Laboratories that put DNA into bacteria and cells need a sterile, single-use electroporation cuvette: a small vessel that holds a liquid sample between two electrodes while a pulse generator discharges across it. The user fills it by pipette, caps it, pulses it, draws the sample off and discards it. A wrong field or a leak costs a sample that may have taken days to prepare.

It must fit the generator's socket, made for the standard cuvette (12.5 mm square, 45 mm tall). The socket is 12.65 to 13 mm square and 25 mm deep. Two opposite spring contacts press with up to 10 N each, 4 to 22 mm above its floor. A keyway in the front wall, 3.2 mm wide and reaching 7.6 mm from the axis, is open from 12 mm above the floor to the top. Cold racks have the same sockets, 18 mm apart. Users have fine pipette tips, up to 1.5 mm across, with 50 mm of reach.

We are a labware moulder with a clean room, presses of 25 to 250 t, blow moulding, printing and assembly lines. We buy from stampers, turners, extruders, wire formers, rubber moulders and a contract steriliser.

| Need | Target or limit |
|---|---|
| Volume | 1,000,000 a year |
| Field per applied volt, as protocols assume | 5 V/cm ± 3% |
| Pulse | 2,500 V, a few milliseconds |
| Sample, wholly between the electrodes | 50 to 350 µl |
| Leakage | none in 30 minutes |
| Cap pull-off, new and after storage | 1 to 4 N |
| Sideways push on the cap's top | stays on at 3 N |
| Width over cap | 18 mm at most |
| Height with cap, under the generator's lid | 62 mm at most |
| Mass, for incinerated waste | 12 g at most |
| Use | 0 to 40 °C |
| Sterilising | gamma, 25 kGy, to ISO 11137 |
| Factory cost | €0.60 at most |

# The design

**What the field fixes**

The protocols settle the first dimension. A field of 5 V/cm for each volt means electrodes 0.2 cm apart, so the gap is 2 mm, and 3% of that is 0.06 mm. At 2,500 V the field is 2,500 / 2 = 1,250 V/mm. Dry air stands about 3,000 V/mm, so the air above the sample has a margin, except perhaps at the electrodes' sawn upper edges.

A 1.5 mm tip has 0.25 mm a side in that gap. The slot must hold 350 µl. I make it 9 mm from front to back at the top and 8.6 mm at the floor, because a steel core has to draw out of it. With the floor 2.2 mm above the foot and the electrodes' tops at 25.3 mm, it holds 23.1 × 8.8 × 2 = 407 µl, or 406 µl with the floor's rounded ends. A full sample stands 20 mm deep, 3 mm below the tops. The smallest, 50 µl, stands 3 mm deep. The electrodes start at 1.3 mm, below the floor, so even that sample lies wholly between them.

I could run the 2 mm slot up to the rim, but then the user has to find a 2 mm opening with a tip. Instead there is a 10 mm square chamber above, with 45° ramps down to a throat 3.3 mm wide. The floor is 42.8 mm below the rim, within the tip's reach.

**Getting current from the socket to the liquid**

The contacts press on the outside of a 12.5 mm body and the liquid is 2 mm wide in its middle. Each electrode therefore has to span (12.5 − 2) / 2 = 5.25 mm.

Plates glued into a finished body are one way. The adhesive then touches the sample, and its thickness and the body's tolerance both go into the gap. A solid bar, 5.25 × 10.4 × 24 mm, is another. It weighs 3.5 g in aluminium and gives the plastic only plain sides to hold.

I choose an H section: a contact plate outside, a wetted plate inside, both 1.5 mm thick, and a 2 mm web between them. Its area is about 38 mm², so 38 × 24 × 0.0027 gives 2.5 g. Plastic fills the two channels and locks the electrode sideways. The cost aim points the same way: one extruded profile, sawn to 24 mm, needs no milling and no joint. In stainless steel the same pair would weigh 14.5 g, more than the whole product may. The aluminium, 6063-T6, stays bare, since anodising would insulate it.

The contact plates are bare from 1.3 to 25.3 mm above the foot, which covers the contacts' 4 to 22 mm.

**Holding the gap and keeping the liquid in**

I mould the body round both electrodes. Two mould splits close from the sides and pinch the wetted plates onto a ground steel blade on the core. The blade sets the gap, not the plastic or the extrusion. As the profile may be 0.05 mm off, the splits must press through sprung pads, still to be designed. There can be no draft between the electrodes, so the wetted faces stay parallel. The rest of the inside has 0.5°.

The wetted plates are 10.4 mm wide, so the slot's end walls lap over them by 0.7 mm at the top and 0.9 mm at the floor. After the plates' 0.3 mm corner radius, 0.4 to 0.6 mm of flat land remains. Bevels of 0.7 mm on the plates' rear edges sit in the plastic. As the plastic cools it shrinks onto the plates, and that is the seal. A gasket would be another piece to buy, place and wash, and the cost aim speaks against it.

The contacts squeeze the electrodes together with 10 N. Spread over the narrowest land, that is 10 / (2 × 24 × 0.4) = 0.5 MPa. A contact near one end presses some six times as hard there, which still shortens 2 mm of polycarbonate by only about 0.003 mm. A change of 40 °C moves the gap by 2 × 0.000065 × 40 = 0.005 mm, or 0.3%.

The body is a clear medical polycarbonate that bears gamma rays. Polystyrene is cheaper, but it is brittle and would be shrinking round metal. Polycarbonate can crack there too, so the resin must be dry and the electrodes warm when they are loaded.

The mould shapes several details. The front and back fall away 0.5° from their middle, where the splits part, so the body measures 12.5 mm there and 12.4 mm at the corners. Four notches in the base are left by the rests on which the electrodes stand. The gate is under the base, in a dimple 0.4 mm deep, so that its scar cannot lift the foot. The core's shoulders shut off on the electrodes' tops, which leaves a bare ledge 0.64 mm wide each side.

A square body can go in turned by 90°, with the contacts on plastic. A key on the front, 2.5 mm wide, 5 mm high and 1 mm proud, prevents that. Turned wrongly, it stops on the socket's rim with about 10 mm still to go, and the user sees it.

**A cap that is loose enough and tight enough**

The cap has to come off with 1 to 4 N, or it jerks and splashes. A plug wedged in the mouth would stretch the body where its walls are only 1.1 mm thick. I grip the outside instead, with a skirt that goes 3.8 mm down over the rim.

Each side of the skirt has a thin panel, 1 mm at the edge, with one beaded rib. Opposite beads are 12.2 mm apart on a 12.5 mm body, so each panel bows out by 0.15 mm. In LDPE I estimate 2 N a bead. With a friction of 0.3, the pull is 4 × 2 × 0.3 = 2.4 N, and perhaps half of that after storage. Polypropylene is about six times as stiff and would take the pull to some 15 N.

Friction alone does not hold the cap against a sideways push. At the top, 3 N acts 10.6 mm above the rim, which is 32 N·mm. The beads resist with about 2.4 × 6.25 = 15 N·mm. So the skirt's four corners are thick and fit closely, with 0.05 to 0.13 mm of play a side, and are meant to wedge on the body before the cap can tip off.

A square spigot reaches 3.4 mm into the mouth and sheds splashes back into the well. Its 45° shoulder lands in the mouth's lead-in and stops the cap. For the fingers there is an upright half-round fin, 1.7 mm thick at its root and 7.8 mm high.

The cap is injection moulded in a straight-pull tool, with 2° of draft outside. Its beads stand 0.23 mm proud of the guides and strip off the core once the cavity has left and the panels can bow.

**Order of work**

Saw, deburr, polish and wash the electrodes. Load two warm into the mould, close it onto the blade and mould the body. Gauge the gap and test for insulation and leaks. Wash, dry, press the cap on in the clean room, pouch and irradiate. The electrodes' extruded profile and the pouch are bought in.

**Check against the brief**

- Volume: not shown for 1,000,000 a year; cavities, cycle time and the loading of 2,000,000 electrodes are to be worked out.
- Field: 5 V/cm per volt at the nominal gap. The 3% is to be tested; I will gauge to ± 0.04 mm.
- Pulse: 2,500 V across a gap of 1.96 mm at the least; to be tested, and the upper edges rounded if it arcs.
- Sample: met, room for 406 µl between the electrodes against 350 µl, and 50 µl stands 3 mm deep.
- Leakage: to be tested, also for cracks round the electrodes after storage. The 0.4 mm land at the top is the narrowest part of the seal.
- Cap pull-off: 2.4 N new and about 1.2 N after storage, both estimates; to be tested. Just 0.03 mm less bow would take the latter under 1 N, so the beads' tolerance must be settled first.
- Sideways push: to be tested, as it depends on wedging. The beads give 15 of the 32 N·mm; what the corners add has yet to be calculated.
- Width over cap: met, 16 mm of 18 mm.
- Height with cap: met, 55.6 mm of 62 mm.
- Mass: met, 9 g of 12 g, 5 g of it electrodes.
- Socket and keyway: the key fits, 2.6 mm wide at its root in 3.2 mm. The body has 0.15 mm of total play in the tightest socket, but 0.05 mm on each electrode and 0.04 mm on the gap leave 0.01 mm. That fits on paper, but barely, so a closer tolerance on the profile is to be sought.
- Use at 0 to 40 °C: the gap moves 0.3%; sealing and cap grip at both ends are to be tested.
- Sterilising: materials chosen for 25 kGy; validation to ISO 11137 is to be done.
- Cost: not costed; a sum against €0.60 is due before release. The sawn profile, the single moulding round both electrodes and the absence of gasket and adhesive serve it.

Some weak spots stay open, and the buyer is still to be asked whether instructions on the pouch will do for the tip and the cap. A tip that follows a ramp stops on an electrode's ledge, so it must go down the middle, and a plain 200 µl tip enters only the slot's upper half. The cap is no handle: the socket's contacts hold harder than the beads, so the cuvette is drawn out by its walls. The key makes the body 13.5 mm deep, so a deep socket without a keyway will not take it. The splits leave a hairline down the front and back.

design.py (build123d, millimetres) builds the pieces and their assembly, and ends with product, the parts list, where each made piece names the folder of its shop programs. Its other words: bodies: what moves as one, the first standing still; joins: how the copies of a body hold; joints: a tree, each at 0 in the pose drawn; holds_by: the pair that keeps a setting, or hand, or load; loose: taken away before the rest moves; stops: copies that meet at the end of a range; order: each copy with the way it comes from, and how far; show: about six seconds of the product at work; yearly: how many are made in a year; spec: the ratings, loads, sizes and flows of such a product.

FILE: design.py
"""Sterile electroporation cuvette, 2 mm gap, 400 ul: a clear body moulded round two electrodes, and a finned cap."""
from math import radians, tan

from build123d import *


# Body
BODY_W, BODY_H = 12.5, 45  # standard cuvette, for a cuvette holder of 12.65 to 13
CORNER_R = 0.3
FACE_DRAFT = 0.5  # front and back fall away from the mould's parting in their middle
RIM_R = 0.2
BASE_T, BASE_DRAFT = 1.3, 4
GROOVE_W, GROOVE_DEPTH = 2.5, 0.15  # shallow recess under the base
DIMPLE_D, DIMPLE_DEPTH, DIMPLE_DRAFT = 3, 0.4, 45  # keeps the gate's scar off the floor
REST_W, REST_REACH, REST_PITCH = 1.5, 0.8, 8  # notches in the base, where the electrodes stand on the mould's rests
KEY_W, KEY_H, KEY_Z, KEY_R = 2.5, 5, 17, 0.4  # enters the holder's keyway
KEY_PROUD, KEY_DRAFT = 1, 3

# Room for the sample
GAP = 2  # between the wetted faces: 5 V/cm for each volt
SEAT_W, SEAT_R, SEAT_H = 11.3, 0.8, 0.6  # taper at the mouth: a lead-in of 0.5 for the tip, and the cap's seat
CHAMBER_W, THROAT_W = 10, 3.3
RAMP_TOP, RAMP_ANGLE = 30, 45
FLOOR_Z = 2.2  # the slot holds 0.4 ml up to the electrodes' tops
SLOT_L, FLOOR_R = 9, 1  # slot from front to back: its end walls lap 0.7 over the wetted plates and shrink onto them as the seal
CORE_DRAFT = 0.5

# Electrode
ELECTRODE_L, PLATE_T = 24, 1.5
INNER_W, WEB_T = 10.4, 2  # wetted plate and web from front to back
BEVEL, ROOT_R = 0.7, 0.4
ELECTRODE_TOP = BASE_T + ELECTRODE_L
ELECTRODE_SPAN = (BODY_W - GAP) / 2

# Cap: a light lift-off cover against dust and splashes. It holds no pressure, and the cuvette is carried by its walls.
CAP_W, CAP_H, CAP_DRAFT = 16, 6.6, 2
FIN_T, FIN_DRAFT, FIN_EDGE_R = 1.7, 2, 0.15
SKIRT_T, CEILING_T, CEILING_R, POCKET_R = 1, 1.2, 0.2, 0.5
SEAT_DEPTH = 3.8  # how far the skirt goes down over the body when pressed home
SPIGOT_L, SPIGOT_T = 3.4, 0.9  # reaches into the mouth with 0.15 of play, and sheds splashes back into it
GUIDE_PLAY, GUIDE_LEAD = 0.08, 0.5  # the skirt's thick corners keep it square, and wedge against 3 N sideways on the fin
PANEL_W, RIB_W = 8, 1.5  # between them each side is a thin, springy panel with a rib
BEAD_GRIP, BEAD_RAMP = 0.15, 0.7  # a bead on each rib bows its panel out, and presses on the body with 2 N
BEAD_Z = GUIDE_LEAD + BEAD_RAMP
POCKET_DEPTH, CAP_Z = CAP_H - CEILING_T, BODY_H - SEAT_DEPTH
CAP_LIFT = 12

ELECTRODE_PLACES = [Rot(0, 0, turn) * Pos(GAP / 2, 0, BASE_T) for turn in (0, 180)]


def lean(height, angle):
    """How far a face at that angle to the upright runs sideways over a height."""
    return height * tan(radians(angle))


def make_plan():
    """The cuvette's outline from above."""
    half = BODY_W / 2
    corner = half - lean(half, FACE_DRAFT)
    with BuildSketch() as plan:
        Polygon((0, -half), (half, -corner), (half, corner), (0, half), align=None)
        fillet(plan.vertices().group_by(Axis.X)[-1], CORNER_R)
        mirror(about=Plane.YZ)
    return plan.sketch


def make_electrode():
    """H section; x runs from the wetted face to the contact face."""
    with BuildSketch() as contact_plate:  # flush with the body on three sides
        with Locations((-GAP / 2, 0)):
            add(make_plan())
        split(bisect_by=Plane.YZ.offset(ELECTRODE_SPAN - PLATE_T))
    with BuildPart() as electrode:
        with BuildSketch() as section:
            Rectangle(PLATE_T, INNER_W, align=(Align.MIN, Align.CENTER))  # wetted plate, its edges buried in the walls
            chamfer(section.vertices().group_by(Axis.X)[-1], BEVEL)
            fillet(section.vertices(), CORNER_R)
            add(contact_plate.sketch)
            Rectangle(ELECTRODE_SPAN, WEB_T, align=(Align.MIN, Align.CENTER))
            fillet(section.vertices().filter_by_position(Axis.Y, -WEB_T, WEB_T), ROOT_R)
        extrude(amount=ELECTRODE_L)
    return electrode.part


def make_room():
    """Chamber, ramps, throat and slot: the shape of the mould's core."""
    ramp_foot = RAMP_TOP - lean((CHAMBER_W - THROAT_W) / 2, RAMP_ANGLE)
    slope_top = ELECTRODE_TOP + lean((CHAMBER_W - SLOT_L) / 2, RAMP_ANGLE)  # the end walls slope into the slot
    mouth = CHAMBER_W / 2 + lean(BODY_H - RAMP_TOP, CORE_DRAFT)
    with BuildPart() as room:
        with BuildSketch(Plane.XZ):  # across the electrodes
            Polygon((0, FLOOR_Z), (GAP / 2, FLOOR_Z), (GAP / 2, ELECTRODE_TOP),
                    (THROAT_W / 2 - lean(ramp_foot - ELECTRODE_TOP, CORE_DRAFT), ELECTRODE_TOP),
                    (THROAT_W / 2, ramp_foot), (CHAMBER_W / 2, RAMP_TOP), (mouth, BODY_H), (0, BODY_H), align=None)
            mirror(about=Plane.YZ)
        extrude(amount=BODY_W / 2, both=True)
        with BuildSketch(Plane.YZ) as along_slot:
            Polygon((0, FLOOR_Z), (SLOT_L / 2 - lean(ELECTRODE_TOP - FLOOR_Z, CORE_DRAFT), FLOOR_Z),
                    (SLOT_L / 2, ELECTRODE_TOP), (mouth - lean(BODY_H - slope_top, CORE_DRAFT), slope_top),
                    (mouth, BODY_H), (0, BODY_H), align=None)
            mirror(about=Plane.YZ)
            fillet(along_slot.vertices().group_by(Axis.Y)[0], FLOOR_R)
        extrude(amount=BODY_W / 2, both=True, mode=Mode.INTERSECT)
        corners = room.edges().filter_by_position(Axis.Z, RAMP_TOP, BODY_H, inclusive=(False, False))
        fillet(corners, CORNER_R)
        with BuildSketch(Plane.XY.offset(BODY_H)):  # lead-in
            RectangleRounded(SEAT_W, SEAT_W, SEAT_R)
        extrude(amount=-SEAT_H, taper=RAMP_ANGLE)
    return room.part


def make_foot_recess():
    """The groove under the base, and the dimple in its middle."""
    with BuildPart() as recess:
        with BuildSketch(Plane.XZ):
            with BuildLine():
                groove = ThreePointArc((-GROOVE_W / 2, 0), (0, GROOVE_DEPTH), (GROOVE_W / 2, 0))
                Line(groove @ 1, groove @ 0)
            make_face()
        extrude(amount=BODY_W / 2, both=True)
        with BuildSketch():
            Circle(DIMPLE_D / 2)
        extrude(amount=DIMPLE_DEPTH, taper=DIMPLE_DRAFT)
    return recess.part


def make_outside():
    """The cuvette's outer shape, with base, notches and key."""
    recess = make_foot_recess()
    with BuildPart() as outside:
        with BuildSketch(Plane.XY.offset(BASE_T)) as square:
            add(make_plan())
        extrude(amount=BODY_H - BASE_T)
        fillet(outside.edges().group_by(Axis.Z)[-1], RIM_R)
        extrude(square.sketch, amount=-BASE_T, taper=BASE_DRAFT)
        add(recess, mode=Mode.SUBTRACT)
        with BuildSketch():
            with GridLocations(BODY_W, REST_PITCH, 2, 2):
                RectangleRounded(2 * REST_REACH, REST_W, CORNER_R)
        extrude(amount=BASE_T, mode=Mode.SUBTRACT)
        with BuildSketch(Plane.XZ.offset(BODY_W / 2 + KEY_PROUD)):
            with Locations((0, KEY_Z)):
                RectangleRounded(KEY_W, KEY_H, KEY_R)
        extrude(amount=-2 * KEY_PROUD, taper=-KEY_DRAFT)
    return outside.part


def make_body():
    outside, room, electrode = make_outside(), make_room(), make_electrode()
    with BuildPart() as body:
        add(outside)
        add(room, mode=Mode.SUBTRACT)
        with Locations(*ELECTRODE_PLACES):
            add(electrode, mode=Mode.SUBTRACT)
    return body.part


def make_fin():
    """Tapered half disc that runs from the front of the cap's top to its back."""
    radius = CAP_W / 2 - lean(CAP_H, CAP_DRAFT)  # its outline from the side
    with BuildPart() as fin:
        with BuildSketch(Plane.XZ):
            Trapezoid(FIN_T, CAP_W / 2, 90 - FIN_DRAFT, align=(Align.CENTER, Align.MIN))
        extrude(amount=CAP_W / 2, both=True)
        with BuildSketch(Plane.YZ):
            Circle(radius)
        extrude(amount=FIN_T, both=True, mode=Mode.INTERSECT)
        fillet(fin.edges().filter_by(GeomType.ELLIPSE), FIN_EDGE_R)
    return fin.part


def make_spigot():
    """Square tube under the ceiling. Its shoulder lands in the mouth's lead-in, and stops the cap."""
    hollow = SEAT_W - 2 * (SEAT_H + SPIGOT_T)
    with BuildPart() as spigot:
        with BuildSketch(Plane.XY.offset(SEAT_DEPTH)) as seat:
            RectangleRounded(SEAT_W, SEAT_W, SEAT_R)
        extrude(amount=POCKET_DEPTH - SEAT_DEPTH, taper=-CORE_DRAFT)
        extrude(seat.sketch, amount=-SEAT_H, taper=RAMP_ANGLE)
        extrude(spigot.faces().sort_by(Axis.Z)[0], amount=SPIGOT_L - SEAT_H, taper=CORE_DRAFT)
        with BuildSketch(Plane.XY.offset(POCKET_DEPTH)):
            RectangleRounded(hollow, hollow, POCKET_R)
        extrude(amount=-POCKET_DEPTH, taper=-CORE_DRAFT, mode=Mode.SUBTRACT)
    return spigot.part


def make_pocket():
    """The room inside the cap, round its spigot, guides and ribs."""
    panel, guide = CAP_W / 2 - SKIRT_T, BODY_W / 2 + GUIDE_PLAY
    spigot = make_spigot()
    with BuildPart() as rib:
        with BuildSketch(Plane.XZ):
            Polygon((panel, 0), (guide, GUIDE_LEAD), (BODY_W / 2 - BEAD_GRIP, BEAD_Z), (guide, BEAD_Z + BEAD_RAMP),
                    (guide - lean(POCKET_DEPTH - BEAD_Z - BEAD_RAMP, CORE_DRAFT), POCKET_DEPTH), (panel, POCKET_DEPTH), align=None)
        extrude(amount=RIB_W, both=True)
        with BuildSketch(Plane.YZ):  # its sides, with draft
            Trapezoid(RIB_W, POCKET_DEPTH, 90 + CORE_DRAFT, align=(Align.CENTER, Align.MIN))
        extrude(amount=panel, mode=Mode.INTERSECT)
    with BuildPart() as pocket:
        with BuildSketch():
            RectangleRounded(2 * guide, 2 * guide, CORNER_R)
        extrude(amount=POCKET_DEPTH, taper=CORE_DRAFT)
        for turn in (0, 90):
            with BuildSketch():
                RectangleRounded(2 * panel, PANEL_W, CORNER_R, rotation=turn)
            extrude(amount=POCKET_DEPTH, taper=CORE_DRAFT)
        with BuildSketch():  # lead-in
            RectangleRounded(2 * (guide + GUIDE_LEAD), 2 * (guide + GUIDE_LEAD), CORNER_R + 2 * GUIDE_LEAD)
        extrude(amount=2 * GUIDE_LEAD, taper=RAMP_ANGLE)
        add(spigot, mode=Mode.SUBTRACT)
        fillet(pocket.edges().group_by(Axis.Z)[-1], CEILING_R)
        with PolarLocations(0, 4):
            add(rib.part, mode=Mode.SUBTRACT)
    return pocket.part


def make_cap():
    fin, pocket = make_fin(), make_pocket()
    with BuildPart() as cap:
        with BuildSketch():
            Rectangle(CAP_W, CAP_W)
        extrude(amount=CAP_H, taper=CAP_DRAFT)
        add(pocket, mode=Mode.SUBTRACT)
        with Locations((0, 0, CAP_H)):
            add(fin)
    return cap.part


if __name__ == "__main__":
    electrode = make_electrode()
    assembly = Compound(children=[
        Location() * make_body(),  # Body-1
        *[place * electrode for place in ELECTRODE_PLACES],  # Electrode
        Location((0, 0, CAP_Z)) * make_cap(),  # Cap-1
    ])

FIN_GRIP = [0, 0, CAP_Z + CAP_H + CAP_W / 4]
WALL_GRIP = [0, -BODY_W / 2, (RAMP_TOP + CAP_Z) / 2]
BEAD_RUN = SEAT_DEPTH - BEAD_Z  # the beads rub over this length
TIP_REACH = BODY_H - FLOOR_Z  # only a tip that is thinner than the gap reaches the floor
CONTACT_MEETS, CONTACT_RIDES = 5, 8  # depths in the holder at which its springs meet the base and ride on the plates
WEIGHT, CAP_WEIGHT, HOLDER_FRICTION = 0.09, 0.01, 5  # N
CAP_FRICTION = 2.4

product = {
    "name": "Electroporation cuvette, 2 mm gap",
    "yearly": 1000000,
    "pieces": {
        "Body": {"folder": "body", "material": "PC", "finish": "clear"},  # a medical grade that bears gamma rays
        "Electrode": {"folder": "electrode", "material": "aluminium 6063-T6", "finish": "aluminium"},  # precision extrusion, within 0.05 across and sawn within 0.03
        "Cap": {"folder": "cap", "material": "LDPE", "finish": "#0a50f5 plastic"},
    },
    "bodies": {"cuvette": ["Body-1", "Electrode-1", "Electrode-2"], "cap": ["Cap-1"]},
    "joins": [["Body-1", "Electrode-1", "overmould"], ["Body-1", "Electrode-2", "overmould"]],
    "joints": [{"name": "cap", "type": "slide", "on": "cuvette", "moves": "cap", "at": [0, 0, BODY_H], "axis": [0, 0, 1],
                "range": [0, CAP_LIFT], "loose": True, "holds_by": ["Cap-1", "Body-1"]}],
    "stops": [{"joint": "cap", "at": 0, "between": ["Cap-1", "Body-1"]}],
    "order": [{"put": ["Electrode-1", "Electrode-2"]},  # into the mould
              {"put": ["Body-1"], "from": [0, 0, 1], "travel": BODY_H},  # moulded round them, not slid on
              {"put": ["Cap-1"], "from": [0, 0, 1], "travel": CAP_LIFT}],
    "show": [{"move": {"cap": CAP_LIFT}, "seconds": 2}, {"move": {"cap": CAP_LIFT}, "seconds": 1.5}, {"move": {"cap": 0}, "seconds": 2.5}],
    "spec": {
        "size": [CAP_W, CAP_W, 55.6], "grams": 9,
        "volts": 2500,  # peak of a pulse of milliseconds inside the closed holder, not a steady supply
        "mates": [["Body-1", "cuvette"]],
        "wetted": ["Body-1", "Electrode-1", "Electrode-2", "Cap-1"], "range_c": [0, 40],
        "meets": ["water"],  # watery buffers
        # a blind well: the sample goes down to the floor, and comes back out of the mouth by pipette
        "flows": [{"of": "water", "bar": 0, "in": [0, 0, BODY_H - 1], "out": [0, 0, FLOOR_Z + 1], "open": {"cap": CAP_LIFT}, "bore": 1.5}],
        "acts": [
            {"act": "lift", "mate": "cuvette rack", "from": 0, "to": BODY_H, "grip": "Body-1", "at": WALL_GRIP,
             "by": ["weight"], "curve": [[0, WEIGHT], [BODY_H, WEIGHT]], "source": "worked"},
            {"act": "pull cap off", "joint": "cap", "from": 0, "to": CAP_LIFT, "grip": "Cap-1", "at": FIN_GRIP, "hold": "Body-1",
             "by": [["Cap-1", "Body-1"]], "source": "worked",
             "curve": [[0, 0], [0.1, CAP_FRICTION], [BEAD_RUN, CAP_FRICTION], [BEAD_RUN + 0.1, CAP_WEIGHT], [CAP_LIFT, CAP_WEIGHT]]},
            # the tip goes down the middle, clear of the electrodes' ledges, while the other hand keeps the body still
            {"act": "fill or empty by pipette", "mate": "gel-loading tip", "from": 0, "to": TIP_REACH, "grip": "Body-1", "at": WALL_GRIP,
             "by": ["tip brushing the wetted faces"], "source": "estimated",
             "curve": [[0, 0], [BODY_H - ELECTRODE_TOP, 0], [TIP_REACH - 0.5, 0.1], [TIP_REACH, 0.5]]},
            {"act": "press cap on", "joint": "cap", "from": CAP_LIFT, "to": 0, "grip": "Cap-1", "at": FIN_GRIP, "hold": "Body-1",
             "by": [["Cap-1", "Body-1"]], "source": "worked",
             "curve": [[CAP_LIFT, -CAP_WEIGHT], [BEAD_RUN + BEAD_RAMP, -CAP_WEIGHT], [BEAD_RUN, 2.3 * CAP_FRICTION],
                       [BEAD_RUN - 0.1, CAP_FRICTION], [0.1, CAP_FRICTION], [0, 3 * CAP_FRICTION]]},
            {"act": "push into holder", "mate": "cuvette holder", "from": 0, "to": ELECTRODE_TOP, "grip": "Body-1", "at": WALL_GRIP,
             "by": ["spring contacts of the holder"], "source": "usual values, not measured",
             "curve": [[0, -WEIGHT], [CONTACT_MEETS, -WEIGHT], [CONTACT_RIDES - 1, 1.4 * HOLDER_FRICTION], [CONTACT_RIDES, HOLDER_FRICTION],
                       [ELECTRODE_TOP - 0.2, HOLDER_FRICTION], [ELECTRODE_TOP, 2 * HOLDER_FRICTION]]},
            {"act": "pull out of holder", "mate": "cuvette holder", "from": ELECTRODE_TOP, "to": 0, "grip": "Body-1", "at": WALL_GRIP,
             "by": ["spring contacts of the holder"], "source": "usual values, not measured",
             "curve": [[ELECTRODE_TOP, 0], [ELECTRODE_TOP - 0.2, 1.2 * HOLDER_FRICTION], [CONTACT_RIDES, HOLDER_FRICTION],
                       [CONTACT_MEETS, WEIGHT], [0, WEIGHT]]},
        ],
    },
}
